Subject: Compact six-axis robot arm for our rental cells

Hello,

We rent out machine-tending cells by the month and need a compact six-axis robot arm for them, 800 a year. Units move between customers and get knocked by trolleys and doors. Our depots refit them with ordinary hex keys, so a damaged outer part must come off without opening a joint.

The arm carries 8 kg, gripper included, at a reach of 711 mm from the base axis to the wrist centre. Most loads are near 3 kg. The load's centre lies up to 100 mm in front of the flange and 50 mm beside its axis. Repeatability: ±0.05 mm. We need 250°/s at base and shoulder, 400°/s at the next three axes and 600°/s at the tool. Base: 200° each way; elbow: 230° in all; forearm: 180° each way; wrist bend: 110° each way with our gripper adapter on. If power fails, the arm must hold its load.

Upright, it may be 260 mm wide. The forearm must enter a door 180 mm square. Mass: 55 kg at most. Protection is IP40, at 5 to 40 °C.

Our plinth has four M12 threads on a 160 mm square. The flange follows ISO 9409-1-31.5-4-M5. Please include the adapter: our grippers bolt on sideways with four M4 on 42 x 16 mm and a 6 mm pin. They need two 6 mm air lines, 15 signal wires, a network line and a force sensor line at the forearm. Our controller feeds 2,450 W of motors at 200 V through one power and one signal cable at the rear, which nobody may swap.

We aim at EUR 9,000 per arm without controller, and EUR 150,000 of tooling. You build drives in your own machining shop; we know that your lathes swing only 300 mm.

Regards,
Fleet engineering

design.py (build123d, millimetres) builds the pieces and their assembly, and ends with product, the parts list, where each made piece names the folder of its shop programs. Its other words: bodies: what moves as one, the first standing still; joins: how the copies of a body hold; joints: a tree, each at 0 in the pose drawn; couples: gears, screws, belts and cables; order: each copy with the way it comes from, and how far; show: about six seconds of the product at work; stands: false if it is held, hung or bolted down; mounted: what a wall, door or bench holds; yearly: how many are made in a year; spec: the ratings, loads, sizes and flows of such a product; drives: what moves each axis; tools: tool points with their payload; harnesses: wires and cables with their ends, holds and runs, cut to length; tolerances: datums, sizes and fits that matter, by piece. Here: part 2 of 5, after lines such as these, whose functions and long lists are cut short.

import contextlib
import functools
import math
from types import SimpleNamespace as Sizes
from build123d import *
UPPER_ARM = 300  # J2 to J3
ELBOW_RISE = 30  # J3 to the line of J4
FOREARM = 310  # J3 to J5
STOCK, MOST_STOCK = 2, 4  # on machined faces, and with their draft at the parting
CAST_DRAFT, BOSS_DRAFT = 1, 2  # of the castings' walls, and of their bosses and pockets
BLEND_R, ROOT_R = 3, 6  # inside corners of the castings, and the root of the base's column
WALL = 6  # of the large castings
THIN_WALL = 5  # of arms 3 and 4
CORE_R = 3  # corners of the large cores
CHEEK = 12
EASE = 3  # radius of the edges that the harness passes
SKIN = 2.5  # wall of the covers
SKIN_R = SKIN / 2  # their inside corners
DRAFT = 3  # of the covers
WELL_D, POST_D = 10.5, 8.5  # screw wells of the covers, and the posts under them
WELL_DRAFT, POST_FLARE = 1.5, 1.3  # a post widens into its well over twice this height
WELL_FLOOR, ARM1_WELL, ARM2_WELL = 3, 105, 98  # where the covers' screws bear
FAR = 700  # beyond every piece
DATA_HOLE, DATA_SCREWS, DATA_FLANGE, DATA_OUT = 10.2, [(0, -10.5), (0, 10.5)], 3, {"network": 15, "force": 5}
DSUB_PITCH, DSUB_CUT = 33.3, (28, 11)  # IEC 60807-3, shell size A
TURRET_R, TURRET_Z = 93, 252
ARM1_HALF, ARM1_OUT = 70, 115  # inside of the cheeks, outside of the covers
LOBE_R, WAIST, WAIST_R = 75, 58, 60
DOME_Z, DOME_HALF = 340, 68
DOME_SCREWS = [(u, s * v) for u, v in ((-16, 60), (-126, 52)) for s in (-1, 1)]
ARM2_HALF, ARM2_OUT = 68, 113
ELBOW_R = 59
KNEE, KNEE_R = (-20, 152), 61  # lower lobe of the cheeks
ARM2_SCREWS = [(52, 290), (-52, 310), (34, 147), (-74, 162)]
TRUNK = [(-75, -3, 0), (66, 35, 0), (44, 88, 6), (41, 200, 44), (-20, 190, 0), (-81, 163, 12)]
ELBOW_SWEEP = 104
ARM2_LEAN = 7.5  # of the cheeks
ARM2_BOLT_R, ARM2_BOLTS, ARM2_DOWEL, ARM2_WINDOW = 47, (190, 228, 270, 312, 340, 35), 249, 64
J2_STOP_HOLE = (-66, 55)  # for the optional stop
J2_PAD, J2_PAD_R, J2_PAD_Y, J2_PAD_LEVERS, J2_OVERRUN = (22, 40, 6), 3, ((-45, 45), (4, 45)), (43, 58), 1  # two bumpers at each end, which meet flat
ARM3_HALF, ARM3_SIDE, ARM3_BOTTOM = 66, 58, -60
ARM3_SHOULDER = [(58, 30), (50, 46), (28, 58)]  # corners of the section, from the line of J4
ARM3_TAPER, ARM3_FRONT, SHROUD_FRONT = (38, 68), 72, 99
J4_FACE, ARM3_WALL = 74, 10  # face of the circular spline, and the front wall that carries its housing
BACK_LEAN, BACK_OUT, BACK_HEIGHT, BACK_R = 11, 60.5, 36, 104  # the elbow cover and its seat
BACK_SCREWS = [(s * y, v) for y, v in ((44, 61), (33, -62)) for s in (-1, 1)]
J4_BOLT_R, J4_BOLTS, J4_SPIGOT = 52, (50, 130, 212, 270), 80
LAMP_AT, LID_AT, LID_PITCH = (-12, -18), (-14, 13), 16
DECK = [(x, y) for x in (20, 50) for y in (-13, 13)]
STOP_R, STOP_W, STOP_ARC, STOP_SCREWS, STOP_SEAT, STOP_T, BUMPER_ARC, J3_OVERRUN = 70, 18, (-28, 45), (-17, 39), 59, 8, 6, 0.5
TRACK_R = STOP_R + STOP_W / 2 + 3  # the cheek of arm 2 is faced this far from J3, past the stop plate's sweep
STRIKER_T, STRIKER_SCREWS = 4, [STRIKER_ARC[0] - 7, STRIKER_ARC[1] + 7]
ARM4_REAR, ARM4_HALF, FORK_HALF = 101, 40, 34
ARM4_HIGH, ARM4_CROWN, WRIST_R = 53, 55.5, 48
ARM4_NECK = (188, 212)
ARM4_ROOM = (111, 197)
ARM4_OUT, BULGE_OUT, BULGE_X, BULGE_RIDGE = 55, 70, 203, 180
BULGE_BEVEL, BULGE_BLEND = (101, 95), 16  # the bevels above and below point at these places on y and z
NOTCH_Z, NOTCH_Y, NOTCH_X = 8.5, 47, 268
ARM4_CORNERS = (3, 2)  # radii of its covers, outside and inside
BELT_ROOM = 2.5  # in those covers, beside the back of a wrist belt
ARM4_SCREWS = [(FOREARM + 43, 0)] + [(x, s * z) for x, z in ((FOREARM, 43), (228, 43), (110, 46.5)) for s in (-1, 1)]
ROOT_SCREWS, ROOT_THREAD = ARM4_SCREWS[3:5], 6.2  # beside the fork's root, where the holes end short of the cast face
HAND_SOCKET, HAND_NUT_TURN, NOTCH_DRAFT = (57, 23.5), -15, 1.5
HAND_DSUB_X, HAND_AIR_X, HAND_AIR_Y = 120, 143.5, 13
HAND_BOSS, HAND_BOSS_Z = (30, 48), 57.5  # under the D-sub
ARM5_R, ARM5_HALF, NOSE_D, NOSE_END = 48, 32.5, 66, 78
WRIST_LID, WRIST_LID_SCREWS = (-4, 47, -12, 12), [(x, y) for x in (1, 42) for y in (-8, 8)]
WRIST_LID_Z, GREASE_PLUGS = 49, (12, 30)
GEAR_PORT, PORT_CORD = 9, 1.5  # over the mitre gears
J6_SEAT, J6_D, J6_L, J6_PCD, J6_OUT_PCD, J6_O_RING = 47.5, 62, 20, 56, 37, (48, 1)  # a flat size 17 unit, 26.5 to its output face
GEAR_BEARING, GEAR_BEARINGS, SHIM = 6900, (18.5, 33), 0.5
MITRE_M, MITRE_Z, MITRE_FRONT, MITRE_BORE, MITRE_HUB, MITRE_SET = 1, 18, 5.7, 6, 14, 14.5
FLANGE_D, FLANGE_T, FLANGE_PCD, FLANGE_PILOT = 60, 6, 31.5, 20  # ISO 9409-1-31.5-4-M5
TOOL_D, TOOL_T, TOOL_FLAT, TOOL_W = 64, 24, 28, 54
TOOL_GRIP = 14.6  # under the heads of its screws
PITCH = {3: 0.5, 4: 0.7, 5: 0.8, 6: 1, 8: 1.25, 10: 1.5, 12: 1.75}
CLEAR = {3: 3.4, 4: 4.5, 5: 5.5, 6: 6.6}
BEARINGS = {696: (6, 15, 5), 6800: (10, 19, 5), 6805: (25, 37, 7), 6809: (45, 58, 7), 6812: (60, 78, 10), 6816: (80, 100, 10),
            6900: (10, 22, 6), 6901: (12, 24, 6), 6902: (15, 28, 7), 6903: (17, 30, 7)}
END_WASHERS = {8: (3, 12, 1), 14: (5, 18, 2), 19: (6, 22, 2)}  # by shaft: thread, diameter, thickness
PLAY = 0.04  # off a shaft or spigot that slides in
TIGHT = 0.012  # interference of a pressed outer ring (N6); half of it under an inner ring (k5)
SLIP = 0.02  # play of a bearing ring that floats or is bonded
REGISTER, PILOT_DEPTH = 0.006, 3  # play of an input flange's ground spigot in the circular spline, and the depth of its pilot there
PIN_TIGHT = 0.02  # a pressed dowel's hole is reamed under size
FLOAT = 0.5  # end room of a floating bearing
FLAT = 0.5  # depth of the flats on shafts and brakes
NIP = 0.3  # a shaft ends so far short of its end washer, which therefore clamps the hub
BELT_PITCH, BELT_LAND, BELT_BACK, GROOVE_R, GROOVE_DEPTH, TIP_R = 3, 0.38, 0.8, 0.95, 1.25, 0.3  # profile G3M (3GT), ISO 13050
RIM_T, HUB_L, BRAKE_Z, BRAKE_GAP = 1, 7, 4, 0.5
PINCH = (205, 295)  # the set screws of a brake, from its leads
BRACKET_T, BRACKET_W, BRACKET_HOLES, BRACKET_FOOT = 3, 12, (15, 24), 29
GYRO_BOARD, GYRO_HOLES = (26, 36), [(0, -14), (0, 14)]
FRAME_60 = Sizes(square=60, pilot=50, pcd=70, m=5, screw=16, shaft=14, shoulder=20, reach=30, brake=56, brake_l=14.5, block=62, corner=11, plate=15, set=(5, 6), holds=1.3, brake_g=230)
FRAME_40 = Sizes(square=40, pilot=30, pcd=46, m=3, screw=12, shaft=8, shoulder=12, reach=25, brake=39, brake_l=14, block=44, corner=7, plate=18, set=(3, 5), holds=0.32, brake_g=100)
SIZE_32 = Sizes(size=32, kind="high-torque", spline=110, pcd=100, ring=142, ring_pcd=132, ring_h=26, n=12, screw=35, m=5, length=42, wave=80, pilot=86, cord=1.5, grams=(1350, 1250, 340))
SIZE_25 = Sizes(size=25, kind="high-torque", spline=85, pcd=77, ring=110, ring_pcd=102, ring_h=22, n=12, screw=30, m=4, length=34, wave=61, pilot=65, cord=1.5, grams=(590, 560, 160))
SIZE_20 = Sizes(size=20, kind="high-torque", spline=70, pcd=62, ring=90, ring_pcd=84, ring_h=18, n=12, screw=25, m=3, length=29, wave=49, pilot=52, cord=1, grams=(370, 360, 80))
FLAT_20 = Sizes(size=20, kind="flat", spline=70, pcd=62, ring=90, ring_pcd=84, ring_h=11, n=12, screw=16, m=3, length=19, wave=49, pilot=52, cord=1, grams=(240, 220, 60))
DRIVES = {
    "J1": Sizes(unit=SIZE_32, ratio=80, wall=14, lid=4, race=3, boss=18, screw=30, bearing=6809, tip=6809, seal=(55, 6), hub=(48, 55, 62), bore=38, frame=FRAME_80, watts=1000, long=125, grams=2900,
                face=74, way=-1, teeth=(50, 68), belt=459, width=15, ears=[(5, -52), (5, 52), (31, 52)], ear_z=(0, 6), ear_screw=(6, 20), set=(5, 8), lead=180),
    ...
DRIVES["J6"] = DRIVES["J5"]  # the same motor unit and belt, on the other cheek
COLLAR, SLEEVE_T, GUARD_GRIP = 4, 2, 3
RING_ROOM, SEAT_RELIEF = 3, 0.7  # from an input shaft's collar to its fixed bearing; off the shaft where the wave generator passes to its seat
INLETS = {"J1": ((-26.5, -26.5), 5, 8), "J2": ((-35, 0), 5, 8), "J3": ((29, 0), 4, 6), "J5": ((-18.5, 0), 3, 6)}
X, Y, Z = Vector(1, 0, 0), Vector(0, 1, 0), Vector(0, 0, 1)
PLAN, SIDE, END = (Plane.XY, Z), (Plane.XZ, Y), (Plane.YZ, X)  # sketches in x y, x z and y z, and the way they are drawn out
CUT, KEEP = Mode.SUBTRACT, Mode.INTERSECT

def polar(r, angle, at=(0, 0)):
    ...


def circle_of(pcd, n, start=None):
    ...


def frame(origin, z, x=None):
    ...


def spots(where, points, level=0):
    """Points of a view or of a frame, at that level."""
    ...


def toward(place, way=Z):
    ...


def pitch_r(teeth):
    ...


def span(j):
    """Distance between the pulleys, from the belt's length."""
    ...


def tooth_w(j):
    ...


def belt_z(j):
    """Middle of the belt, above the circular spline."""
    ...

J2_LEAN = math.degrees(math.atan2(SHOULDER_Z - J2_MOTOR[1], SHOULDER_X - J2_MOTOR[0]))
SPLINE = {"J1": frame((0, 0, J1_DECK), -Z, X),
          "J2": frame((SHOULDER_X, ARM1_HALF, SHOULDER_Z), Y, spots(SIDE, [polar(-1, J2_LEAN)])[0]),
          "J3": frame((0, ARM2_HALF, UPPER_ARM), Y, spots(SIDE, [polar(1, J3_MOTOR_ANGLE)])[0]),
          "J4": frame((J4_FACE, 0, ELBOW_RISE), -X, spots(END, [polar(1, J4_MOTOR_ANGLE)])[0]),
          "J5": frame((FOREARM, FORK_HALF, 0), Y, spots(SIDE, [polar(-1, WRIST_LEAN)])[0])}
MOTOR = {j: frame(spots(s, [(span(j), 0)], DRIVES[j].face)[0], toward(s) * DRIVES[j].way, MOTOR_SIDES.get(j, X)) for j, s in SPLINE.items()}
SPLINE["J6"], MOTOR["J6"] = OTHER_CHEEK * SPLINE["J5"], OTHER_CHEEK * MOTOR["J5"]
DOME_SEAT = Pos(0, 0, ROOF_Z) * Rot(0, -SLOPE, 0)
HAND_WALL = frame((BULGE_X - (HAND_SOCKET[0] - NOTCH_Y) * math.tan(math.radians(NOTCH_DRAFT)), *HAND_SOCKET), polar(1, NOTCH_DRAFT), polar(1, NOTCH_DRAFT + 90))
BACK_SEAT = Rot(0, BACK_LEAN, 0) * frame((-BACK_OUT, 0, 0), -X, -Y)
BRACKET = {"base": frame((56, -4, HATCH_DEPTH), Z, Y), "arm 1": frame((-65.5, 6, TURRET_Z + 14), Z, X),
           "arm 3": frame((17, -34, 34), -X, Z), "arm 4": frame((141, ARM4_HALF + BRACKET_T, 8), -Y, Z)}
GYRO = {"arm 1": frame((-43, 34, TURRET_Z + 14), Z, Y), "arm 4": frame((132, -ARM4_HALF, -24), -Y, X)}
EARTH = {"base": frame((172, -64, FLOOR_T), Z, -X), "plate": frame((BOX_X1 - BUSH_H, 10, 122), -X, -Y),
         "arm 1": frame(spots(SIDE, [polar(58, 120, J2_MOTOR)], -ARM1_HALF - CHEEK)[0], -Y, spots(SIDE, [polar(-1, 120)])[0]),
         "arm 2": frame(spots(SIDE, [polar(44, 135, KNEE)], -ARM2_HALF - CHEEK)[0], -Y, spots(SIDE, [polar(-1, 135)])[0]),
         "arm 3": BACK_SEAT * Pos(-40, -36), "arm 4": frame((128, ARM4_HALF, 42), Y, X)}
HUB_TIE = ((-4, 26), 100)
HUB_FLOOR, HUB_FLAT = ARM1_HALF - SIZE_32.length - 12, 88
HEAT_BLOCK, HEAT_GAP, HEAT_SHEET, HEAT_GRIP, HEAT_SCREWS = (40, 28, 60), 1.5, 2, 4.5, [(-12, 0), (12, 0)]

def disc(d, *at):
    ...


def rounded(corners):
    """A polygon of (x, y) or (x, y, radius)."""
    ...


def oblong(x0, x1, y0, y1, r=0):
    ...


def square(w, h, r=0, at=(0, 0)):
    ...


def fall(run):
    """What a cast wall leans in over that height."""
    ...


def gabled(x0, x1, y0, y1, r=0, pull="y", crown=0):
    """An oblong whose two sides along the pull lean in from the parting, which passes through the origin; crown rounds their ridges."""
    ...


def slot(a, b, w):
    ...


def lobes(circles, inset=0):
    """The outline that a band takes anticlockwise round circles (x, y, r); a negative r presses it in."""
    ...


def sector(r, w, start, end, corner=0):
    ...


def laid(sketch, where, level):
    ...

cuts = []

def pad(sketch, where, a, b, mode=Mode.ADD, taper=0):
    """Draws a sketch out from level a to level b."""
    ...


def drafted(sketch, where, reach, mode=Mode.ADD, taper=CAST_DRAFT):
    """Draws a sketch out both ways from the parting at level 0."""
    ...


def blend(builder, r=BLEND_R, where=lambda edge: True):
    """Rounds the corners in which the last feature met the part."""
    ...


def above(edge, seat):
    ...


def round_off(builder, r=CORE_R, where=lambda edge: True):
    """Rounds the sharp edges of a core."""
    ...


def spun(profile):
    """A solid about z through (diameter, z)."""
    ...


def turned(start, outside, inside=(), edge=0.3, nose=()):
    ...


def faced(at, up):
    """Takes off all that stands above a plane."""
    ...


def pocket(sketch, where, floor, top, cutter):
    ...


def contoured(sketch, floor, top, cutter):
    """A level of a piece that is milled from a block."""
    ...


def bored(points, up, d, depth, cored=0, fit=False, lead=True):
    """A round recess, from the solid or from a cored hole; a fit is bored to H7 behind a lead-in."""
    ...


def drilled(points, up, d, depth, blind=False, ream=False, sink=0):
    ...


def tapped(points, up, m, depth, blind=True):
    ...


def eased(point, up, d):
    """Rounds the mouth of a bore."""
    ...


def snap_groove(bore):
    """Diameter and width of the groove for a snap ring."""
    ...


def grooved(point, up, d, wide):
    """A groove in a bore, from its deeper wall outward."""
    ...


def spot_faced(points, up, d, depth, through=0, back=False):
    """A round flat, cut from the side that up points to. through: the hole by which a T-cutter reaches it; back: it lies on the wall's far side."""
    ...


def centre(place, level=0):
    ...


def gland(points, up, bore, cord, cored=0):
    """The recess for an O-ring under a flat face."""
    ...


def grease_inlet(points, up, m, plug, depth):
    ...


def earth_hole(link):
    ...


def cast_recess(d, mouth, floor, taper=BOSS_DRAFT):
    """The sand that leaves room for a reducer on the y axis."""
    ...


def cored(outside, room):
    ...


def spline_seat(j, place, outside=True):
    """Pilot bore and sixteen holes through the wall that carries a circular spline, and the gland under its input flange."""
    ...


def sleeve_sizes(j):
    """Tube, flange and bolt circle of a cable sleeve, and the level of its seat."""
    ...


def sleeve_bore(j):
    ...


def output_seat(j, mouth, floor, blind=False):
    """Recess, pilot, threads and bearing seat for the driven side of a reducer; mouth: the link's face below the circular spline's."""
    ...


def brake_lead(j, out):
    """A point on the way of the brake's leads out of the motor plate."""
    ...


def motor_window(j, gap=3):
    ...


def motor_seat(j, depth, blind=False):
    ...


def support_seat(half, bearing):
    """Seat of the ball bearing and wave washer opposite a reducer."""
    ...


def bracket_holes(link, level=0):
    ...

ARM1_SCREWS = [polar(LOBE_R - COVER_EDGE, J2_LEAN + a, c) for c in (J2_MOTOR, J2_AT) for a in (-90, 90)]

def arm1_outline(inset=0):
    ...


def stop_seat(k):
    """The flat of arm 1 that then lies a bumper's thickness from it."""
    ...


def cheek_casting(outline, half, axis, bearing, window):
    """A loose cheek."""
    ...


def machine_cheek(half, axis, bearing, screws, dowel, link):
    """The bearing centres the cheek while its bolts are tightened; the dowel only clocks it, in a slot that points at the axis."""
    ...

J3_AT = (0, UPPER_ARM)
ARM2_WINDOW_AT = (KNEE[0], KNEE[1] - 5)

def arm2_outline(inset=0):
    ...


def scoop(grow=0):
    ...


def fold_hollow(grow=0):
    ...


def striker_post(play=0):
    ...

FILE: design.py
@functools.cache
def arm2_room():
    floor, right = HUB_FLOOR, 16 - ARM2_HALF
    with BuildPart() as p:
        pad(rounded([(-69, 0), (58, 36), (38, 86, 20), (35, 193, 38), (-19, 184, 20), (-74, 158, 8)]), SIDE, ARM2_HALF, -ARM2_HALF, taper=CAST_DRAFT / 2)
        for hollow_wall in (scoop(THIN_WALL), fold_hollow(THIN_WALL)):
            add(hollow_wall, mode=CUT)
            blend(p, CORE_R + 1)
        pad(oblong(-FAR, FAR, right, ARM2_HALF - WALL), PLAN, -FAR, FAR, KEEP)
        blend(p, CORE_R)
        hub = 2 * (LOBE_R - WALL) - 2
        crown = [(0, floor), (HUB_FLAT, floor), (SIZE_32.ring_pcd - 12, floor - 5), (hub - 2 * CORE_R, floor - 6)]
        add(Rot(-90, 0, 0) * spun([*crown, (2 * LOBE_R + 4, floor - 5), (2 * LOBE_R + 4, ARM2_HALF), (0, ARM2_HALF)]), mode=CUT)
        add(Rot(-90, 0, 0) * spun([*crown, (hub, floor - 6 - CORE_R), (hub, right + CORE_R), (hub - 2 * CORE_R, right), (0, right - 2)]))
        pad(disc(16, J2_STOP_HOLE), SIDE, 38, ARM2_HALF, CUT)
        pad(disc(BEARINGS[6816][1] - 10) + disc(ARM2_WINDOW, ARM2_WINDOW_AT), SIDE, -ARM2_HALF - 10, right + 4)
        pad(motor_window("J3", 0), MOTOR["J3"], -14, 16)
        add(cast_recess(SIZE_32.ring, ARM2_HALF + 4, ARM1_HALF - SIZE_32.length, CAST_DRAFT))
        pad(disc(SIZE_25.pilot - 2 * STOCK, J3_AT), SIDE, ARM2_HALF + CHEEK + 4, ARM2_HALF - 4, taper=BOSS_DRAFT)
    return p.part


@functools.cache
def arm2_outside():
    """Parted through J2 and J3, so that the barrel, the scoop and the hollow face the draw; cores shape the fork and the cheek's side."""
    trunk = rounded([TRUNK[0], (45.5, 32), *TRUNK[3:]]) - disc(2 * ELBOW_SWEEP, J3_AT)
    with BuildPart() as fork:
        pad(oblong(-150, 150, KNEE[1], FAR) - trunk, SIDE, 0, ARM2_HALF)
        fillet([e for e in fork.faces().sort_by(Axis.Y)[-1].edges() if KNEE[1] + 0.1 < e.center().Z < UPPER_ARM], ROOT_R)
    with BuildPart() as p:
        pad(trunk, SIDE, -ARM2_HALF - MOST_STOCK, ARM2_HALF)
        add(scoop(), mode=CUT)
        blend(p, ROOT_R)
        pad(rounded(TRUNK[:3]) + disc(2 * LOBE_R), SIDE, -ARM2_HALF - MOST_STOCK, ARM2_HALF)
        pad(gabled(-FAR, FAR, -ARM2_HALF - STOCK - fall(LOBE_R), FAR, pull="x"), PLAN, -FAR, FAR, KEEP)
        add(pad(arm2_outline(), SIDE, ARM2_HALF + CHEEK + STOCK, ARM2_HALF - ROOT_R, Mode.PRIVATE, -CAST_DRAFT) - fork.part)
        pad(arm2_outline(0.5) & disc(2 * TRACK_R - 1, J3_AT), SIDE, ARM2_HALF - STOCK, ARM2_HALF)
        add(fold_hollow(), mode=CUT)
        blend(p)
    return p.part


@functools.cache
def arm2_casting():
    return cored(arm2_outside(), arm2_room())


def arm2_bolts(angles, level):
    return spots(SIDE, [polar(ARM2_BOLT_R, a, KNEE) for a in angles], level)


def make_arm_2():
    with BuildPart() as p:
        add(arm2_casting())
        faced((0, -ARM2_HALF, 0), -Y)
        support_seat(ARM2_HALF, 6816)
        tapped(spots(SIDE, HUB_TIE[:1], HUB_FLOOR), -Y, 4, 7)
        bored(centre(SPLINE["J3"], -STOCK), -Y, 2 * TRACK_R, STOCK, SIZE_25.pilot - 2 * STOCK)
        tapped(arm2_bolts(ARM2_BOLTS, -ARM2_HALF), -Y, 5, 10)
        drilled(arm2_bolts([ARM2_DOWEL], -ARM2_HALF), -Y, 5 - PIN_TIGHT, 8, blind=True, ream=True)
        faced((0, ARM2_HALF + CHEEK, 0), Y)
        output_seat("J2", ARM1_HALF - ARM2_HALF, 12, blind=True)
        spline_seat("J3", SPLINE["J3"])
        pocket(square(FRAME_60.block + 2 * STOCK, FRAME_60.block + 2 * STOCK, FRAME_60.corner + 3), MOTOR["J3"], -WALL - DRIVES["J3"].face, CHEEK - DRIVES["J3"].face, 20)
        motor_seat("J3", 10.5, blind=True)
        tapped(spots(SIDE, ARM2_SCREWS, ARM2_HALF + CHEEK), Y, 4, 9)
        pocket(Pos(*J3_AT) * striker_post(PLAY), SIDE, ARM2_HALF, ARM2_HALF + CHEEK, 4)
        tapped(spots(SIDE, [polar(STOP_R, a, J3_AT) for a in STRIKER_SCREWS], ARM2_HALF + CHEEK), Y, 5, CHEEK, blind=False)
        bored(spots(SIDE, [J2_STOP_HOLE], ARM2_HALF), Y, 17, STOCK)
        tapped(spots(SIDE, [J2_STOP_HOLE], ARM2_HALF - STOCK), Y, 10, 15)
    return p.part


@functools.cache
def arm2_cheek_casting():
    with BuildPart() as p:
        add(cheek_casting(arm2_outline(), ARM2_HALF, J3_AT, 6812, disc(ARM2_WINDOW + 1, ARM2_WINDOW_AT)))
        add(fold_hollow(), mode=CUT)
    return p.part


def make_arm_2_cheek():
    with BuildPart() as p:
        add(arm2_cheek_casting())
        machine_cheek(ARM2_HALF, J3_AT, 6812, ARM2_SCREWS, polar(ARM2_BOLT_R, ARM2_DOWEL, KNEE), "arm 2")
        drilled(arm2_bolts(ARM2_BOLTS, -ARM2_HALF), Y, CLEAR[5], CHEEK)
    return p.part


# ---- Arm 3
ARM3_TOP = ELBOW_RISE + ARM3_SHOULDER[-1][1] - 0.5  # the faced seats of deck, lamp and lid
J4_AT = (0, ELBOW_RISE)
J3_STOP_HOLE = polar(STOP_R, STOP_ARC[1] + 11)  # for the optional stop
J4_BOLT_SPOTS = [polar(J4_BOLT_R, a, J4_AT) for a in J4_BOLTS]


def arm3_corners(bottom, inset=0):
    shrink = 1 - inset / ARM3_SIDE
    upper = [(y * shrink, ELBOW_RISE + z * shrink) for y, z in ARM3_SHOULDER]
    lower = [(y * shrink, bottom + ARM3_SIDE - z * shrink) for y, z in ARM3_SHOULDER[::-1]]
    return lower + upper + [(-y, z) for y, z in (lower + upper)[::-1]]


def arm3_section(bottom=ELBOW_RISE - ARM3_SIDE, inset=0, parted=False):
    """parted: top and bottom rise to a ridge on the plane of symmetry."""
    corners = [(y, z, 14 - inset) for y, z in arm3_corners(bottom, inset)]
    (y, low, _), high, half = corners[0], max(z for _, z, _ in corners), len(corners) // 2
    return rounded([*corners[:half], (0, high + fall(y)), *corners[half:], (0, low - fall(1.6 * y))] if parted else corners)


def arm3_body(inset=0):
    rear, front = (x - inset / 2 for x in ARM3_TAPER)
    deep, shallow = arm3_section(ARM3_BOTTOM, inset, True), arm3_section(inset=inset, parted=True)
    with BuildPart() as p:
        pad(deep, END, -100, rear)
        loft([laid(deep, END, rear), laid(shallow, END, front)], ruled=True)
        pad(shallow, END, front, ARM3_FRONT + MOST_STOCK)
    return p.part


@functools.cache
def arm3_room():
    floor, wall, shelf = ARM2_HALF - SIZE_25.length - 8.5, ARM3_SIDE - THIN_WALL + 0.1, BRACKET["arm 3"].position.X
    with BuildPart() as p:
        add(arm3_body(THIN_WALL))
        split(bisect_by=Plane.YZ.offset(ARM3_FRONT - ARM3_WALL), keep=Keep.BOTTOM)
        split(bisect_by=Plane(BACK_SEAT).offset(10), keep=Keep.BOTTOM)
        fillet(p.faces().sort_by(Axis.X)[-1].edges(), 2)
        revolve(rounded([(0, floor), (ELBOW_R, floor, CORE_R), (ELBOW_R + fall(wall - floor), wall, CORE_R), (ELBOW_R + 6, wall), (ELBOW_R + 6, ARM3_HALF), (0, ARM3_HALF)]), Axis.Y, mode=CUT)
        pad(disc(BEARINGS[6812][1] - 9), SIDE, -30, -ARM3_HALF - 20, taper=CAST_DRAFT)
        for ledges in (oblong(10, 40, -31, -15, 3) + oblong(-54.5, -38.5, -31, -15, 3), oblong(-70, -27, 40, 64, 3)):
            pad(ledges, END, shelf - STOCK, shelf + 9, CUT, taper=-BOSS_DRAFT)
        blend(p, CORE_R)
        pad(disc(10, *DECK), PLAN, ARM3_TOP - 13, ARM3_TOP, CUT, taper=-2 * BOSS_DRAFT)
        blend(p, CORE_R)
        pad(slot(J3_STOP_HOLE, polar(STOP_R, STOP_SCREWS[1]), 11), SIDE, STOP_SEAT - 15, ARM3_HALF, CUT, taper=-BOSS_DRAFT)  # keeps the stops' threads blind
        pad(slot((0, 0), (-25, 0), 12), EARTH["arm 3"], -14, 20, CUT)
        for y, v in BACK_SCREWS:
            pad(slot((y, v), (1.3 * y, 1.3 * v), 11), BACK_SEAT, -14, 20, CUT)
        pad(disc(J4_SPIGOT - 2 * STOCK, J4_AT), END, ARM3_FRONT - 11, ARM3_FRONT + 10)
    return p.part


@functools.cache
def arm3_outside():
    """Parted on its plane of symmetry."""
    more = STOCK + fall(ARM3_SIDE)
    with BuildPart() as p:
        add(arm3_body())
        for s, half in ((1, ARM3_HALF), (-1, ARM3_HALF + STOCK)):
            add(frame((0, 0, 0), Y * s, -Z) * spun([(0, 0), (2 * (ELBOW_R + fall(ARM3_SIDE)), 0), (2 * (ELBOW_R - fall(half - ARM3_SIDE)), half), (0, half)]))
            blend(p)
        side = rounded([(0, ARM3_BOTTOM), (ARM3_TAPER[0], ARM3_BOTTOM), (ARM3_TAPER[1], ELBOW_RISE - ARM3_SIDE), (100, ELBOW_RISE - ARM3_SIDE), (100, 100), (0, 100)])
        pad(sector(STOP_R - 3, STOP_W + 8, STOP_ARC[0] - BUMPER_ARC, STOP_ARC[1] + 18, 4) & Pos(0, 1) * side, SIDE, 0, STOP_SEAT + STOCK, taper=CAST_DRAFT)
        pad(gabled(-FAR, ARM3_FRONT + more, -FAR, FAR), PLAN, -FAR, FAR, KEEP)
        pad(gabled(-BACK_OUT - more, FAR, -FAR, FAR), Rot(0, BACK_LEAN, 0), -FAR, FAR, KEEP)
        add(cast_recess(SIZE_25.ring, ARM3_HALF, ARM2_HALF - SIZE_25.length), mode=CUT)
    return p.part


@functools.cache
def arm3_casting():
    return cored(arm3_outside(), arm3_room())


def make_arm_3():
    shelf = BRACKET["arm 3"].position.X
    with BuildPart() as p:
        add(arm3_casting())
        faced((0, -ARM3_HALF, 0), -Y)
        support_seat(ARM3_HALF, 6812)
        output_seat("J3", ARM2_HALF - ARM3_HALF, 10, blind=True)
        pocket(sector(STOP_R + 1, STOP_W + 4, STOP_ARC[0] - 16, STOP_ARC[1] + 27, 7), SIDE, STOP_SEAT, STOP_SEAT + STOCK, 12)
        tapped(spots(SIDE, [polar(STOP_R, a) for a in STOP_SCREWS], STOP_SEAT), Y, 5, 9)
        tapped(spots(SIDE, [J3_STOP_HOLE], STOP_SEAT), Y, 6, 9)
        faced((ARM3_FRONT, 0, 0), X)
        bored(spots(END, [J4_AT], ARM3_FRONT), X, J4_SPIGOT, ARM3_WALL, J4_SPIGOT - 2 * STOCK, fit=True)
        drilled(spots(END, J4_BOLT_SPOTS, ARM3_FRONT), X, CLEAR[4], ARM3_WALL)
        pocket(oblong(-51.5, 25, -34, -12, 10.5) + oblong(-44, -20, 28, 68, 10.5), END, shelf, shelf - STOCK, 20)
        motor_seat("J4", 9)
        tapped(bracket_holes("arm 3"), -X, 4, 9, blind=False)
        for points, d in ((DECK, 13), ([LAMP_AT], 18)):
            bored(spots(PLAN, points, ARM3_TOP + 1), Z, d, 1)
        pocket(square(LID_PITCH + 8, LID_PITCH + 8, 3.5, LID_AT), PLAN, ARM3_TOP, ARM3_TOP + 1, 6)
        tapped(spots(PLAN, DECK, ARM3_TOP), Z, 4, 8)
        tapped(spots(PLAN, [LAMP_AT], ARM3_TOP), Z, 10, THIN_WALL, blind=False)
        drilled(spots(PLAN, [LID_AT], ARM3_TOP), Z, 8, THIN_WALL)
        tapped(spots(Pos(*LID_AT), circle_of(LID_PITCH * math.sqrt(2), 4), ARM3_TOP), Z, 3, THIN_WALL, blind=False)
        faced(BACK_SEAT.position, toward(BACK_SEAT))
        tapped(spots(BACK_SEAT, BACK_SCREWS), toward(BACK_SEAT), 4, 8)
        earth_hole("arm 3")
    return p.part


@functools.cache
def j4_housing_casting():
    with BuildPart() as p:
        pad(arm3_section(), END, ARM3_FRONT - STOCK, SHROUD_FRONT + STOCK, taper=1)
        pad(disc(J4_SPIGOT + 2 * STOCK + 1, J4_AT), END, ARM3_FRONT - STOCK, J4_FACE - DRIVES["J4"].wall - STOCK, taper=2)
        fillet(p.edges(Select.LAST).sort_by(Axis.X)[-1], BLEND_R)
        pad(disc(SIZE_20.ring + 5, J4_AT), END, SHROUD_FRONT + STOCK, J4_FACE + 3, CUT, taper=2)
        fillet(p.faces(Select.LAST).sort_by(Axis.X)[0].edges(), BLEND_R)
        pad(disc(SIZE_20.pilot - 2 * STOCK, J4_AT), END, J4_FACE + 4, J4_FACE - 14, CUT, taper=2)
    return p.part


def make_j4_housing():
    wall = DRIVES["J4"].wall
    with BuildPart() as p:
        add(j4_housing_casting())
        faced((J4_FACE - wall, 0, 0), -X)
        spigot = disc(J4_SPIGOT - PLAY, J4_AT)
        pad(disc(FAR) - spigot, END, ARM3_FRONT, 0, CUT)
        cuts.append(Sizes(kind="contour", floor=laid(spigot, END, ARM3_FRONT), height=ARM3_FRONT + wall - J4_FACE, up=-X, cutter=20))
        tapped(spots(END, J4_BOLT_SPOTS, ARM3_FRONT), -X, 4, 12)
        faced((SHROUD_FRONT, 0, 0), X)
        bored(centre(SPLINE["J4"], -3), X, SIZE_20.spline + 1, 3, SIZE_20.pilot - 2 * STOCK - 2)
        spline_seat("J4", SPLINE["J4"], outside=False)
    return p.part


# ---- Arm 4
TRUNNION_D, TRUNNION_PCD = FLAT_20.pilot, FLAT_20.pcd
ARM4_PLUGS, ARM4_RECESS = [(108, -5.5), (108, 5.5)], (119, 14, ARM4_CROWN - 3.5)  # grease inlet and vent of J4; front, half width and floor of their recess
J4_INLET_Z = 21.5


def arm4_outline(inset=0, rear=ARM4_REAR):
    corner, bend = 4, 20
    half = [(ARM4_NECK[1], WRIST_R + bend, -bend), (ARM4_NECK[0], ARM4_HIGH - bend, bend), (rear + corner + inset, ARM4_HIGH - corner - inset, corner + inset)]
    return lobes([(FOREARM, 0, WRIST_R), *half, *[(x, -z, r) for x, z, r in half[::-1]]], inset)


def fork_gap():
    """Room for the wrist from one end of its range to the other; it widens from the parting."""
    root, reach = FOREARM - 72, 60
    with BuildPart() as p:
        pad(rounded([(root + fall(22), 0), (root, 22, 30), (root - reach, 22 + reach), (FAR, 22 + reach), (FAR, 0)]), SIDE, -FAR, FAR)
        pad(rounded([(s * (FORK_HALF + fall(z)), z) for s, z in ((-1, 0), (1, 0), (1, 100), (-1, 100))]), END, 0, FAR, KEEP)
        fillet([e for e in p.edges() if e.bounding_box().max.X < root + 1 and abs(e.center().Y) > FORK_HALF - 1], 22)
        mirror(about=Plane.XY)
    return p.part

@functools.cache
def arm4_room():
    high, out = ARM4_HIGH - THIN_WALL + fall(ARM4_HALF), ARM4_HALF + 12
    ear, front = spots(MOTOR["J5"], DRIVES["J5"].ears)
    with BuildPart() as p:
        drafted(rounded([(ARM4_ROOM[0] - 0.5, -high, 4), (ARM4_ROOM[1], 1 - high, 4), (ARM4_ROOM[1], high - 1, 4), (ARM4_ROOM[0] - 0.5, high, 4)]), SIDE, out)
        drafted(rounded([(202, -44, 4), (231.5, -17, 5), (231.5, 17, 5), (202, 44, 4)]), SIDE, out)
        pad(disc(BEARINGS[6805][1] + 6), END, J4_FACE - sleeve_sizes("J4")[3] + 6, ARM4_REAR, CUT, taper=-BOSS_DRAFT)
        blend(p, CORE_R)
        pad(oblong(0, ARM4_PLUGS[1][0] + 5, -11, 11, 5), PLAN, 17, FAR, CUT)
        blend(p, 2)
        for s, shelf in ((1, oblong(100, 147, 15, 60, 3) + oblong(100, 117, -60, -40, 3)), (-1, oblong(100, 137, -60, -5, 3) + oblong(100, 117, 40, 60, 3))):
            pad(slot((ear.X, s * ear.Z), (ear.X, -s * 60), 12) + disc(11, (front.X, s * front.Z)), SIDE, s * (ARM4_HALF - 14), s * FAR, CUT)
            pad(shelf, SIDE, s * (ARM4_HALF - 10), s * FAR, CUT)
        pad(disc(FLAT_20.pilot - 2 * STOCK, (FOREARM, 0)), SIDE, -out, out)
    return p.part


@functools.cache
def arm4_outside():
    """Parted through J4 and J5, so that the fork leaves the sand."""
    half = ARM4_HALF + STOCK + fall(ARM4_HIGH)
    with BuildPart() as p:
        pad(arm4_outline(rear=ARM4_REAR - MOST_STOCK), SIDE, -FAR, FAR)
        pad(gabled(-half, half, -FAR, FAR), END, 0, FAR, KEEP)
        for s in (-1, 1):  # crowns
            loft([laid(oblong(ARM4_REAR + 2 + cut, ARM4_NECK[0] - back, -wide, wide), PLAN, s * z) for z, wide, cut, back in ((ARM4_HIGH, ARM4_HALF - 1, 0, 1), (ARM4_CROWN, 23, 1, 8))], ruled=True)
        pad(square(*HAND_BOSS, 14, (HAND_DSUB_X, 0)), PLAN, -HAND_BOSS_Z, -ARM4_HIGH, taper=-2 * BOSS_DRAFT)
        add(fork_gap(), mode=CUT)
        pad(disc(FLAT_20.spline + 2, (FOREARM, 0)), SIDE, FORK_HALF - STOCK, FORK_HALF + 1)
        pad(disc(SIZE_20.ring + 7), END, ARM4_REAR - MOST_STOCK, ARM4_ROOM[0])
        pad(gabled(ARM4_REAR - STOCK - fall(ARM4_HIGH), FAR, -FAR, FAR), SIDE, -FAR, FAR, KEEP)
    return p.part


@functools.cache
def arm4_casting():
    return cored(arm4_outside(), arm4_room())


def make_arm_4():
    with BuildPart() as p:
        add(arm4_casting())
        for s, j in ((1, "J5"), (-1, "J6")):
            pocket(oblong(ARM4_ROOM[0], FOREARM + WRIST_R + 12, -64, 64) + oblong(88, 126, 30, 64) + oblong(88, 126, -64, -30), SIDE, s * ARM4_HALF, s * (ARM4_HALF + STOCK + 1), 20)
            tapped(spots(SIDE, [at for at in ARM4_SCREWS if at not in ROOT_SCREWS], s * ARM4_HALF), Y * s, 4, 7.5)
            tapped(spots(SIDE, ROOT_SCREWS, s * ARM4_HALF), Y * s, 4, ROOT_THREAD)
            motor_seat(j, 10.5, blind=True)
        spline_seat("J5", SPLINE["J5"])
        tapped(bracket_holes("arm 4", BRACKET_T), Y, 4, 10, blind=False)
        tapped(spots(GYRO["arm 4"], GYRO_HOLES), -Y, 3, 7.5)
        bored(centre(SPLINE["J6"], DRIVES["J6"].wall), -Y, TRUNNION_D, DRIVES["J6"].wall, FLAT_20.pilot - 2 * STOCK, fit=True)
        tapped(spots(SPLINE["J6"], circle_of(TRUNNION_PCD, 6), DRIVES["J6"].wall), -Y, 3, DRIVES["J6"].wall, blind=False)
        spot_faced(centre(SPLINE["J5"]), -Y, FLAT_20.spline + 6, STOCK + 1, TRUNNION_D)
        faced((ARM4_REAR, 0, 0), -X)
        output_seat("J4", SIZE_20.length - 2, 9, blind=True)
        front, half, floor = ARM4_RECESS
        pocket(oblong(ARM4_REAR - 8, front, -half, half, 6.5), PLAN, floor, ARM4_CROWN, 12)
        drilled(spots(PLAN, ARM4_PLUGS, floor), Z, 4 - PITCH[4], floor + 1 - J4_INLET_Z, blind=True)
        tapped(spots(PLAN, ARM4_PLUGS, floor), Z, 4, 7.5)
        drilled([(J4_FACE + SIZE_20.length, y, J4_INLET_Z) for _, y in ARM4_PLUGS], -X, 2.5, 6, blind=True)
        tapped(centre(EARTH["arm 4"]), Y, 4, 10, blind=False)
        pocket(square(DSUB_CUT[1], DSUB_CUT[0], 3.2, (HAND_DSUB_X, 0)), PLAN, THIN_WALL + 1 - ARM4_HIGH, -HAND_BOSS_Z, 6)
        tapped(spots(PLAN, [(HAND_DSUB_X, s * DSUB_PITCH / 2) for s in (-1, 1)], -HAND_BOSS_Z), -Z, 3, THIN_WALL + 5, blind=False)
        tapped(spots(PLAN, [(HAND_AIR_X, s * HAND_AIR_Y) for s in (-1, 1)], -ARM4_CROWN), -Z, 12, THIN_WALL + 4, blind=False)
    return p.part


# ---- Arm 5
@functools.cache
def arm5_room():
    with BuildPart() as p:
        pad(sector(29, 24, 115, 300, 5), SIDE, -18, 6, taper=CAST_DRAFT)  # lightened behind the support bearing
        fillet([e for e in p.edges() if e.bounding_box().size.Y < 1], CORE_R)
        pad(sector(22.5, 9, 125, 290, 3), SIDE, -12, -ARM5_HALF - 8, taper=CAST_DRAFT)
        pad(disc(J6_D - 2 * STOCK), END, NOSE_END + 8, J6_SEAT + STOCK, taper=CAST_DRAFT)
        fillet(p.faces(Select.LAST).sort_by(Axis.X)[0].edges(), CORE_R)
    return p.part


@functools.cache
def arm5_outside():
    """Parted on its plane of symmetry."""
    half = ARM5_HALF + STOCK
    with BuildPart() as p:
        add(frame((0, 0, 0), Y, -X) * spun([(0, -half), (2 * ARM5_R, -half), (2 * (ARM5_R + fall(half)), 0), (2 * ARM5_R, half), (0, half)]))
        pad(disc(NOSE_D), END, 0, NOSE_END + MOST_STOCK)
        blend(p)
        pad(gabled(*WRIST_LID, 3), PLAN, 0, WRIST_LID_Z + MOST_STOCK)
        blend(p)
        drafted(oblong(-100, NOSE_END + STOCK + fall(half), -100, WRIST_LID_Z + STOCK), SIDE, 40, KEEP)
        add(cast_recess(FLAT_20.ring, half, FORK_HALF - FLAT_20.length), mode=CUT)
    return p.part


@functools.cache
def arm5_casting():
    return cored(arm5_outside(), arm5_room())


def make_arm_5():
    _, outer, wide = BEARINGS[6809]
    (_, small, narrow), top = BEARINGS[GEAR_BEARING], WRIST_LID_Z
    with BuildPart() as p:
        add(arm5_casting())
        for s in (-1, 1):
            bored([(0, s * (ARM5_HALF + STOCK), 0)], Y * s, 2 * ARM5_R + 6, STOCK, FLAT_20.ring - 2 * STOCK if s > 0 else 0)
        output_seat("J5", FORK_HALF - ARM5_HALF, 6, blind=True)
        bored([(0, -ARM5_HALF, 0)], -Y, outer - TIGHT, wide, fit=True)
        bored([(0, wide - ARM5_HALF, 0)], -Y, outer - 5, 0.5)
        bored([(0, wide + 0.5 - ARM5_HALF, 0)], -Y, small + SLIP, ARM5_HALF - wide - 0.5 - GEAR_BEARINGS[0], fit=True)
        bored([(0, -GEAR_BEARINGS[0], 0)], -Y, small - 2, GEAR_BEARINGS[0] - 4)
        faced((NOSE_END, 0, 0), X)
        bored([(NOSE_END, 0, 0)], X, J6_D, NOSE_END - J6_SEAT, fit=True)
        bored([(J6_SEAT, 0, 0)], X, small + SLIP, J6_SEAT - GEAR_BEARINGS[0], fit=True)
        bored([(GEAR_BEARINGS[0], 0, 0)], X, small - 2, GEAR_BEARINGS[0] - 4)
        grooved((GEAR_BEARINGS[1] + narrow + SHIM - 0.1, 0, 0), X, *snap_groove(small))
        tapped(spots(END, J6_BOLTS, J6_SEAT), X, 3, 5.8)
        faced((0, 0, top), Z)
        gland([(GREASE_PLUGS[0], 0, top)], Z, GEAR_PORT + 1, PORT_CORD)
        drilled([(GREASE_PLUGS[0], 0, top)], Z, GEAR_PORT, top - 8)
        tapped(spots(PLAN, WRIST_LID_SCREWS, top), Z, 3, 6)
        grease_inlet([(GREASE_PLUGS[1], 0, top)], Z, 5, 6, top - 10)
    return p.part


J6_BOLTS = circle_of(J6_PCD, 10)[1:-1]  # two of the ten holes lie over the J5 reducer


# ---- Covers. Each is its skin less its room; both stand on the parting plane.
def well(profile):
    """A round end about z through (radius, z, corner), drawn out along x past the rim."""
    with BuildPart() as p:
        revolve(laid(rounded([(0, profile[0][1]), *profile, (0, profile[-1][1])]), END, 0), Axis.Z, 180)
        pad(rounded([*profile, *[(-r, z, corner) for r, z, corner in profile[::-1]]]), END, 0, 25)
    return p.part


def wells(builder, screws, where, seat, floor, top, inset):
    """Screw wells, open to the rim, in a skin; or the walls round them in a room, with a post under a deep one. screws: (place, outward angle)."""
    up, slope = where[1] if isinstance(where, tuple) else toward(where), math.tan(math.radians(WELL_DRAFT))
    r, under, past = WELL_D / 2 + 0.8 * inset, floor - inset, seat - 1
    wall = lambda z, corner=0: (r + (z - under) * slope, z, corner)
    if not inset:
        profile = [wall(floor, SKIN_R)]
    elif floor - seat > WELL_FLOOR:
        profile = [(POST_D / 2, past, 0), (POST_D / 2 + fall(under - past), under - POST_FLARE, SKIN), wall(under + POST_FLARE, SKIN)]
    else:
        profile = [wall(past)]
    tool = well([*profile, wall(top)])
    for at, out in screws:
        place, ahead = spots(where, [at, polar(1, out, at)])
        add(frame(place, up, ahead - place) * tool, mode=CUT)
        if inset:
            blend(builder, SKIN_R, lambda e: (e.center() - place).dot(up) > seat + 0.01)
        else:
            pad(disc(CLEAR[4], at), where, seat, floor + 1, CUT, taper=-0.6)


def side_shell(outline, seat, out, floor, screws, inset):
    with BuildPart() as p:
        pad(outline(inset), SIDE, seat, out - inset, taper=DRAFT)
        fillet(p.faces().sort_by(Axis.Y)[-1].edges(), 9 - inset)
        wells(p, screws, SIDE, seat, floor, out + 1, inset)
    return p.part


@functools.cache
def arm1_shell(inset):
    return side_shell(arm1_outline, ARM1_HALF + CHEEK, ARM1_OUT, ARM1_WELL, list(zip(ARM1_SCREWS, [J2_LEAN - 90, J2_LEAN + 90] * 2)), inset)


@functools.cache
def arm2_shell(inset):
    return side_shell(arm2_outline, ARM2_HALF + CHEEK, ARM2_OUT, ARM2_WELL, list(zip(ARM2_SCREWS, [-ARM2_LEAN, 180 - ARM2_LEAN] * 2)), inset)


ARM4_SEAT = frame((0, ARM4_HALF, 0), Y, X)


def arm4_wells(builder, t, which=range(len(ARM4_SCREWS))):
    rear = 155 if t else 135  # inside, the rear wells meet the end wall more squarely
    ways = [0, -90, 90, -90, 90, -rear, rear]
    wells(builder, [(ARM4_SCREWS[k], ways[k]) for k in which], SIDE, ARM4_HALF, ARM4_HALF + WELL_FLOOR, BULGE_OUT + 1, t)


def socket_notch(t, deeper=0):
    """The tapering notch in front of the socket."""
    on_wall = lambda high: polar(high, 90 + NOTCH_DRAFT, (BULGE_X - t, NOTCH_Y))
    side, front = Pos(0, 0, NOTCH_Z + 2 - t) * Rot(-2, 0, 0), NOTCH_X + 8 + deeper
    with BuildPart() as p:
        pad(rounded([on_wall(-t - deeper), (front, ARM4_OUT + 1 - t - deeper), (front, 90), on_wall(43)]), side, 0, 60)
        if not t:
            fillet(p.edges(), SKIN_R)
    return p.part


def arm4_tray(t):
    with BuildPart() as p:
        pad(arm4_outline(t), SIDE, ARM4_HALF, ARM4_OUT - t, taper=DRAFT)
        fillet(p.faces().sort_by(Axis.Y)[-1].edges(), ARM4_CORNERS[bool(t)])
        if t:
            add(socket_notch(t), mode=CUT)
            round_off(p, SKIN_R, lambda e: above(e, ARM4_SEAT) and e.center().X > BULGE_X - 1 and e.center().Z > NOTCH_Z)
            round_off(p, SKIN_R, lambda e: e.center().Y > NOTCH_Y and e.center().X < BULGE_X - 1 and e.center().Z > NOTCH_Z)
            arm4_wells(p, t)
    return p.part


def arm4_bulge(t):
    wide, high = (reach - 1.4 * t for reach in BULGE_BEVEL)
    section = lambda y: rounded([(0, -high), (y, high * (y / wide - 1), BULGE_BLEND - t), (y, high * (1 - y / wide), BULGE_BLEND - t), (0, high)])
    rear, top = (ARM4_REAR + t, ARM4_HALF), BULGE_OUT + 3 - t
    with BuildPart() as p:
        loft([laid(section(BULGE_OUT - t - drop), END, x) for x, drop in ((ARM4_REAR - 5, 4), (BULGE_RIDGE, 0), (BULGE_RIDGE + 104, 13))], ruled=True)
        pad(rounded([rear, polar(top - ARM4_HALF, 90 - DRAFT, rear), (BULGE_X - t - 4, top), (BULGE_X - t + 6, ARM4_OUT + 6 - t, 8), (NOTCH_X + 10, ARM4_OUT - t - 1), (NOTCH_X + 10, ARM4_HALF)]), PLAN, -FAR, FAR, KEEP)
        if t:
            round_off(p, ARM4_CORNERS[1], lambda e: above(e, ARM4_SEAT) and e.center().X < NOTCH_X)
            add(socket_notch(t, deeper=20), mode=CUT)
            blend(p, SKIN_R, lambda e: above(e, ARM4_SEAT) and e.center().X < NOTCH_X)
            arm4_wells(p, t, (3, 5, 6))
        split(bisect_by=Plane(ARM4_SEAT).offset(ARM4_OUT - t - ARM4_CORNERS[bool(t)] - 0.2 - ARM4_HALF))
    return p.part


def belt_way():
    """Room for a wrist belt, which passes the inside corner of the socket's notch."""
    wide = 2 * (pitch_r(DRIVES["J5"].teeth[0]) + BELT_BACK + BELT_ROOM)
    with BuildPart() as p:
        pad(slot((0, 0), (span("J5"), 0), wide), SPLINE["J5"], ARM4_HALF - FORK_HALF, ARM4_OUT - SKIN - FORK_HALF, taper=DRAFT)
        fillet(p.faces().sort_by(Axis.Y)[-1].edges(), SKIN)
    return p.part


@functools.cache
def arm4_shell(t):
    """The room's tray and bulge come with their notch and wells, rounded."""
    with BuildPart() as p:
        add([arm4_tray(t), arm4_bulge(t)])
        if t:  # the seat of the socket's upper nut is kept flat
            corners = [polar(3.3, HAND_NUT_TURN + 60 * k, DATA_SCREWS[0]) for k in (1, 0, -1)]
            pad(rounded([*corners, polar(6, 180 + DRAFT, corners[-1])]), HAND_WALL * Rot(180, 0, 0), t, t + 2)
            add(belt_way())
        else:
            add(socket_notch(t), mode=CUT)
            arm4_wells(p, t)
            round_off(p, SKIN, lambda e: abs(e.center().Y - ARM4_OUT) < 0.01 and e.length > 50 and e.center().X < BULGE_X)  # the feet of the bevels
    return p.part


@functools.cache
def dome_shell(t):
    r, lean = TURRET_R - t, 60 * math.tan(math.radians(DRAFT))
    with BuildPart() as p:
        pad(disc(2 * r + 2, (0, DOME_Z - 1)) + oblong(-r - 1, r + 1, 200, DOME_Z - 1), SIDE, t - DOME_HALF - 4, DOME_HALF + 4 - t)
        fillet([e for e in p.edges() if abs(e.center().Y) > 1 and e.center().Z > 201], 24 - t)
        pad(disc(2 * r), PLAN, 0, FAR, KEEP)
        split(bisect_by=Plane(stop_seat(1)).offset(-2 - t), keep=Keep.BOTTOM)  # clear of arm 2 on its bumpers
        pad(oblong(-200, -1 - t, t - DOME_HALF, DOME_HALF - t, 5 + lean), DOME_SEAT, 0, 60, KEEP, taper=DRAFT)
        if t:
            round_off(p, SKIN, lambda e: above(e, DOME_SEAT))
        wells(p, list(zip(DOME_SCREWS, [-90, 90, -135, 135])), DOME_SEAT, 0, WELL_FLOOR, 50, t)
    return DOME_SEAT.inverse() * p.part


@functools.cache
def back_shell(t):
    lean = math.radians(BACK_LEAN)
    corners = [(y, (z - BACK_OUT * math.sin(lean)) / math.cos(lean), 14 - t) for y, z in arm3_corners(ARM3_BOTTOM, t)]
    middle = (max(c[1] for c in corners) + min(c[1] for c in corners)) / 2
    crown = BACK_SEAT * Pos(0, middle, BACK_HEIGHT - BACK_R)
    with BuildPart() as p:
        pad(rounded(corners), BACK_SEAT, 0, BACK_HEIGHT + 1, taper=DRAFT)
        profile = rounded([(-70, 0), (70, 0), (70, BACK_R - 22 - 1.3 * t), (42 - t / 3, BACK_R - t, 18 - t), (t / 3 - 42, BACK_R - t, 18 - t), (-70, BACK_R - 22 - 1.3 * t)])
        revolve(crown * Rot(-90, 0, 0) * profile, Axis(crown.position, Y), mode=KEEP)
        if t:
            round_off(p, SKIN, lambda e: above(e, BACK_SEAT))
        wells(p, list(zip(BACK_SCREWS, [135, 45, -120, -60])), BACK_SEAT, 0, WELL_FLOOR, 50, t)
    return BACK_SEAT.inverse() * p.part


def hollow(shell, right=False):
    with BuildPart() as p:
        add(shell(0))
        add(shell(SKIN), mode=CUT)
        if right:
            mirror(about=Plane.XZ, mode=Mode.REPLACE)
    return p.part


def make_arm_1_cover():
    return hollow(arm1_shell)


def make_arm_2_left_cover():
    return hollow(arm2_shell)


def make_arm_2_right_cover():
    return hollow(arm2_shell, right=True)


def make_centre_cover():
    return hollow(dome_shell)


def make_elbow_cover():
    return hollow(back_shell)


def arm4_cover_notch():
    """Room for the rear flange of arm 4."""
    with BuildPart() as p:
        pad(disc(SIZE_20.ring + 8) + rounded([(0, -34), (ARM4_HALF + 2.5, -30.5), (ARM4_HALF + 2.5, 30.5), (0, 34)]), END, ARM4_REAR - 2, ARM4_REAR + 6)
    return p.part


def make_arm_4_cover():
    with BuildPart() as p:
        add(hollow(arm4_shell))
        add(arm4_cover_notch(), mode=CUT)
        drilled(centre(HAND_WALL, 0.1), toward(HAND_WALL), DATA_HOLE, SKIN + 0.6)
        drilled(spots(HAND_WALL, DATA_SCREWS, 0.1), toward(HAND_WALL), CLEAR[3], SKIN + 0.6)
    return p.part


# ---- Drive parts
SET_ANGLES = (0, 90)


def radial(angle):
    return Vector(*polar(1, angle))


def flats(d, start, end):
    """Two flats from a shoulder to the shaft's end."""
    for a in SET_ANGLES:
        pocket(oblong(start, end + math.copysign(8, end - start), -d / 2 - 6, d / 2 + 6), frame((0, 0, 0), radial(a), Z), d / 2 - FLAT, d / 2, 6)


def collar_z(j):
    """The face of the input shaft's collar that carries the wave generator."""
    return DRIVES[j].race - RING_ROOM - COLLAR


def make_input_flange(j):
    """It is of steel, so that the bearing stays tight when warm, and a snap ring takes the wave generator's thrust. Spigot and bearing seat are ground in one holding."""
    d = DRIVES[j]
    (_, outer, wide), top = BEARINGS[d.bearing], d.wall + d.lid
    boss = [(outer + 8, d.boss)] * (d.boss > top)
    lip = [(outer - 5, d.boss - d.seal[1])] * (d.boss - d.seal[1] > d.race + wide)
    mouth = [(d.hub[2] + 2, collar_z(j) + COLLAR + 0.4)]
    with BuildPart() as p:
        turned(FLOAT - PILOT_DEPTH, [(d.unit.pilot - REGISTER, d.wall), (d.unit.spline, top), *boss], [*mouth, (outer - TIGHT, d.race + wide), *lip, (d.seal[0], d.boss)])
        grooved((0, 0, d.race), -Z, *snap_groove(outer))
        drilled(spots(PLAN, circle_of(d.unit.pcd, 16), top), Z, CLEAR[d.unit.m], d.lid, sink=6.9 * (j == "J5"))
        if not d.bore:
            grease_inlet(spots(PLAN, INLETS[j][:1], top), Z, *INLETS[j][1:], top + PILOT_DEPTH - FLOAT)
    return p.part


# The wrist's shafts end as its motors' do. Above the spline: the shoulder for the pulley, and the seat of its end washer.
STUB_D, STUB_FROM, STUB_TO = FRAME_40.shaft, belt_z("J5") - tooth_w("J5") / 2, belt_z("J5") + 1


def stub_end(level):
    flats(STUB_D, level + STUB_FROM, level + STUB_TO)
    tapped([(0, 0, level + STUB_TO - NIP)], Z, END_WASHERS[STUB_D][0], 6)


def make_input_shaft(j):
    d = DRIVES[j]
    seat, (tip, _, wide), length, top = BEARINGS[d.bearing][0], BEARINGS[d.tip], d.unit.length, belt_z(j) + tooth_w(j) / 2
    with BuildPart() as p:
        outside = [(seat - SLIP, d.boss), (seat - PLAY, top)] if d.set else [(seat - SLIP, STUB_FROM), (STUB_D - SLIP, STUB_TO - NIP)]
        hub = [(d.hub[0] - SEAT_RELIEF, collar_z(j) - COLLAR - 1), (d.hub[0] + TIGHT / 2, collar_z(j)), (d.hub[2], collar_z(j) + COLLAR)]
        turned(2 - length - wide, [(tip + TIGHT / 2, 2 - length), *hub, (seat + 2.5, d.race), *outside], [(d.bore, top)] if d.bore else [])
        tapped(spots(PLAN, circle_of(d.hub[1], 4), collar_z(j)), -Z, 3, COLLAR, blind=False)
        if d.set:
            flats(seat, top - tooth_w(j) - HUB_L + 1, top)
        else:
            stub_end(0)
    return p.part


def sleeve_end(j):
    return belt_z(j) + tooth_w(j) / 2 + 1 + GUARD_GRIP


def make_cable_sleeve(j):
    tube, flange, pcd, seat = sleeve_sizes(j)
    with BuildPart() as p:
        turned(seat, [(flange - 0.1, seat + SLEEVE_T), (tube, sleeve_end(j))], [(sleeve_bore(j), sleeve_end(j))], edge=0.2)
        drilled(spots(PLAN, circle_of(pcd, 4), seat), -Z, CLEAR[3], SLEEVE_T)
    return p.part


def make_sleeve_guard(j):
    """A bell mouth on the free end of a cable sleeve."""
    top = EASE + 0.5
    with BuildPart() as p:
        turned(-GUARD_GRIP, [(sleeve_bore(j) + 2 * EASE + 2, top)], [(sleeve_sizes(j)[0] + 0.1, 0), (sleeve_bore(j), top)], edge=0.2)
        eased((0, 0, top), Z, sleeve_bore(j))
    return p.part


def brake_screws(j):
    """Height and directions of the two set screws that bear on a brake's flats and press it into its bore."""
    d = DRIVES[j]
    return 9.5 if d.ear_z[0] else 10, [d.lead + a for a in PINCH]


def make_motor_plate(j):
    d = DRIVES[j]
    f, (low, high), m = d.frame, d.ear_z, d.ear_screw[0]
    block, half = square(f.block, f.block, f.corner), f.block / 2
    shift = toward(MOTOR[j].inverse() * SPLINE[j], X)  # the slots lie along the belt
    with BuildSketch() as eared:
        add(block)
        for x, y in d.ears:
            add(slot((x, y), (0, y) if abs(x) > abs(y) else (x, 0), 2 * m + 3.5))
        fillet([v for v in eared.vertices() if abs(max(abs(v.X), abs(v.Y)) - half) < 1e-3 and min(abs(v.X), abs(v.Y)) < half - f.corner - 3], 3.2)
    with BuildPart() as p:
        contoured(eared.sketch, *((high, low) if low else (low, high)), 6)
        contoured(block, *((low, 0) if low else (high, f.plate)), 12)
        bored([(0, 0, 0)], -Z, f.pilot, BRAKE_Z - 1, fit=True)
        bored([(0, 0, BRAKE_Z - 1)], -Z, f.pilot - 4, 1)
        bored([(0, 0, f.plate)], Z, f.brake + PLAY, f.plate - BRAKE_Z, fit=True)  # the brake stands on its floor
        pocket(slot(brake_lead(j, f.brake / 2 - 8), brake_lead(j, half + 3), 5), PLAN, BRAKE_Z + 1, f.plate, 4)  # its leads go down this slot
        tapped(spots(PLAN, circle_of(f.pcd, 4)), -Z, f.m, 9)
        for x, y in d.ears:
            pocket(slot((x - shift.X, y - shift.Y), (x + shift.X, y + shift.Y), CLEAR[m]), PLAN, *((low, high) if low else (high, low)), 4)
        level, angles = brake_screws(j)
        skew, wide = math.radians(PINCH[0] % 90), f.set[0] / 2 + 2.4
        mouth = half / math.cos(skew) - (f.set[0] / 2 + 0.2) * math.tan(skew)
        for a in angles:
            pocket(Rot(0, 0, a) * oblong(mouth, mouth + 6, -wide, wide, 2.2), PLAN, level - f.set[0] / 2 - 0.5, f.plate, 4)  # a flat for the drill to start on
            tapped([radial(a) * mouth + Z * level], radial(a), f.set[0], mouth - f.brake / 2 + 0.3, blind=False)
    return p.part


def make_mitre_shaft():
    """z from the point where the two shafts' axes meet."""
    (seat, _, wide), (inner, outer), start = BEARINGS[GEAR_BEARING], GEAR_BEARINGS, MITRE_FRONT + 0.8
    with BuildPart() as p:
        turned(start, [(MITRE_BORE - SLIP, inner), (seat + TIGHT / 2, inner + wide), (seat + 2.5, outer), (seat + TIGHT / 2, FORK_HALF + STUB_FROM), (STUB_D - SLIP, FORK_HALF + STUB_TO - NIP)])
        flats(MITRE_BORE, inner - 2, start)
        stub_end(FORK_HALF)
    return p.part


def make_j5_trunnion():
    d, (bore, _, wide), (_, seat, small) = DRIVES["J6"], BEARINGS[6809], BEARINGS[GEAR_BEARING]
    gap, top, lip = FORK_HALF - ARM5_HALF, d.wall + d.lid, GEAR_BEARINGS[1] + small - FORK_HALF
    with BuildPart() as p:
        turned(-gap - wide, [(bore - SLIP, FLOAT - gap), (bore + 4, 0), (TRUNNION_D - PLAY, d.wall), (d.unit.spline, top)], [(seat + 2, lip - small), (seat + SLIP, lip + SHIM), (d.seal[0], top)])
        drilled(spots(PLAN, circle_of(TRUNNION_PCD, 6), top), Z, CLEAR[3], d.lid, sink=6.9)
    return p.part


def make_heat_block():
    with BuildPart() as p:
        contoured(square(*HEAT_BLOCK[:2]), HEAT_BLOCK[2], 0, 20)
        tapped(spots(PLAN, HEAT_SCREWS), -Z, 5, 14)
    return p.part


# ---- Flange and tool adapter: z along J6, from the flange's face
def make_tool_flange():
    with BuildPart() as p:
        turned(-FLANGE_T, [(FLANGE_D, 0)], [(FLANGE_PILOT, 0)])
        tapped(spots(PLAN, circle_of(FLANGE_PCD, 4)), Z, 5, FLANGE_T, blind=False)
        drilled([(FLANGE_PCD / 2, 0, 0)], Z, 5, FLANGE_T, ream=True)
        bored(spots(PLAN, circle_of(J6_OUT_PCD, 8)), Z, 6, 3.5)
        drilled(spots(PLAN, circle_of(J6_OUT_PCD, 8), -3.5), Z, CLEAR[3], FLANGE_T - 3.5)
    return p.part


TOOL_PIN = (21, TOOL_T / 2)


def make_tool_adapter():
    with BuildPart() as p:
        contoured(lobes([(0, 0, TOOL_D / 2), (TOOL_FLAT + 7, 2 - TOOL_W / 2, 1), (TOOL_FLAT + 7, TOOL_W / 2 - 2, 1)]) & oblong(-FAR, TOOL_FLAT, -FAR, FAR), TOOL_T, 0, 12)
        contoured(disc(FLANGE_PILOT - PLAY), 0, -3, 12)
        drilled([(FLANGE_PCD / 2, 0, 0)], -Z, 5 - PIN_TIGHT, 7, blind=True, ream=True)
        bored(spots(PLAN, circle_of(FLANGE_PCD, 4), TOOL_T), Z, 10, TOOL_T - TOOL_GRIP)
        drilled(spots(PLAN, circle_of(FLANGE_PCD, 4), TOOL_GRIP), Z, CLEAR[5], TOOL_GRIP)
        bored([(TOOL_FLAT, 0, TOOL_T / 2)], X, 20, 6)
        drilled(spots(END, [TOOL_PIN, (-TOOL_PIN[0], TOOL_PIN[1])], TOOL_FLAT), X, 6 - PIN_TIGHT, 10, blind=True, ream=True)
        tapped(spots(END, [(s * TOOL_PIN[0], z) for s in (-1, 1) for z in (4, TOOL_T - 4)], TOOL_FLAT), X, 4, 8)
    return p.part


# ---- Stops
def make_j3_stop_plate():
    holes = [polar(STOP_R, a) for a in STOP_SCREWS]
    with BuildPart() as p:
        contoured(sector(STOP_R, STOP_W, *STOP_ARC, 0.5), 0, -STOP_T, 12)
        bored(spots(PLAN, holes, -STOP_T), -Z, 10, 5)
        drilled(spots(PLAN, holes, 5 - STOP_T), -Z, CLEAR[5], STOP_T - 5)
    return p.part


def sheet(sketch, t):
    with BuildPart() as p:
        pad(sketch, PLAN, 0, t)
    return p.part


def make_j3_striker():
    """Its post goes through the cheek of arm 2, and meets the bumpers with its flat flanks."""
    with BuildPart() as p:
        contoured(sector(STOP_R, STOP_W + 2, STRIKER_SCREWS[0] - 5, STRIKER_SCREWS[1] + 5, 3), -STRIKER_T, 0, 12)
        contoured(striker_post(), 0, ARM2_HALF + CHEEK - STOP_SEAT - 1, 12)
        drilled(spots(PLAN, [polar(STOP_R, a) for a in STRIKER_SCREWS], -STRIKER_T), -Z, CLEAR[5], STRIKER_T)
    return p.part


def make_j3_bumper():
    """A slice of strip, mitred so that its faces point at J3."""
    slant = math.tan(math.radians(BUMPER_ARC / 2))
    return sheet(rounded([(r, s * r * slant) for s in (-1, 1) for r in (STOP_R + s * STOP_W / 2, STOP_R - s * STOP_W / 2)]), STOP_T)


def make_j2_bumper():
    return sheet(square(*J2_PAD[:2], J2_PAD_R), J2_PAD[2])


# ---- Plates and brackets
def dsub_screws(at):
    return [(at[0] + s * DSUB_PITCH / 2, at[1]) for s in (-1, 1)]
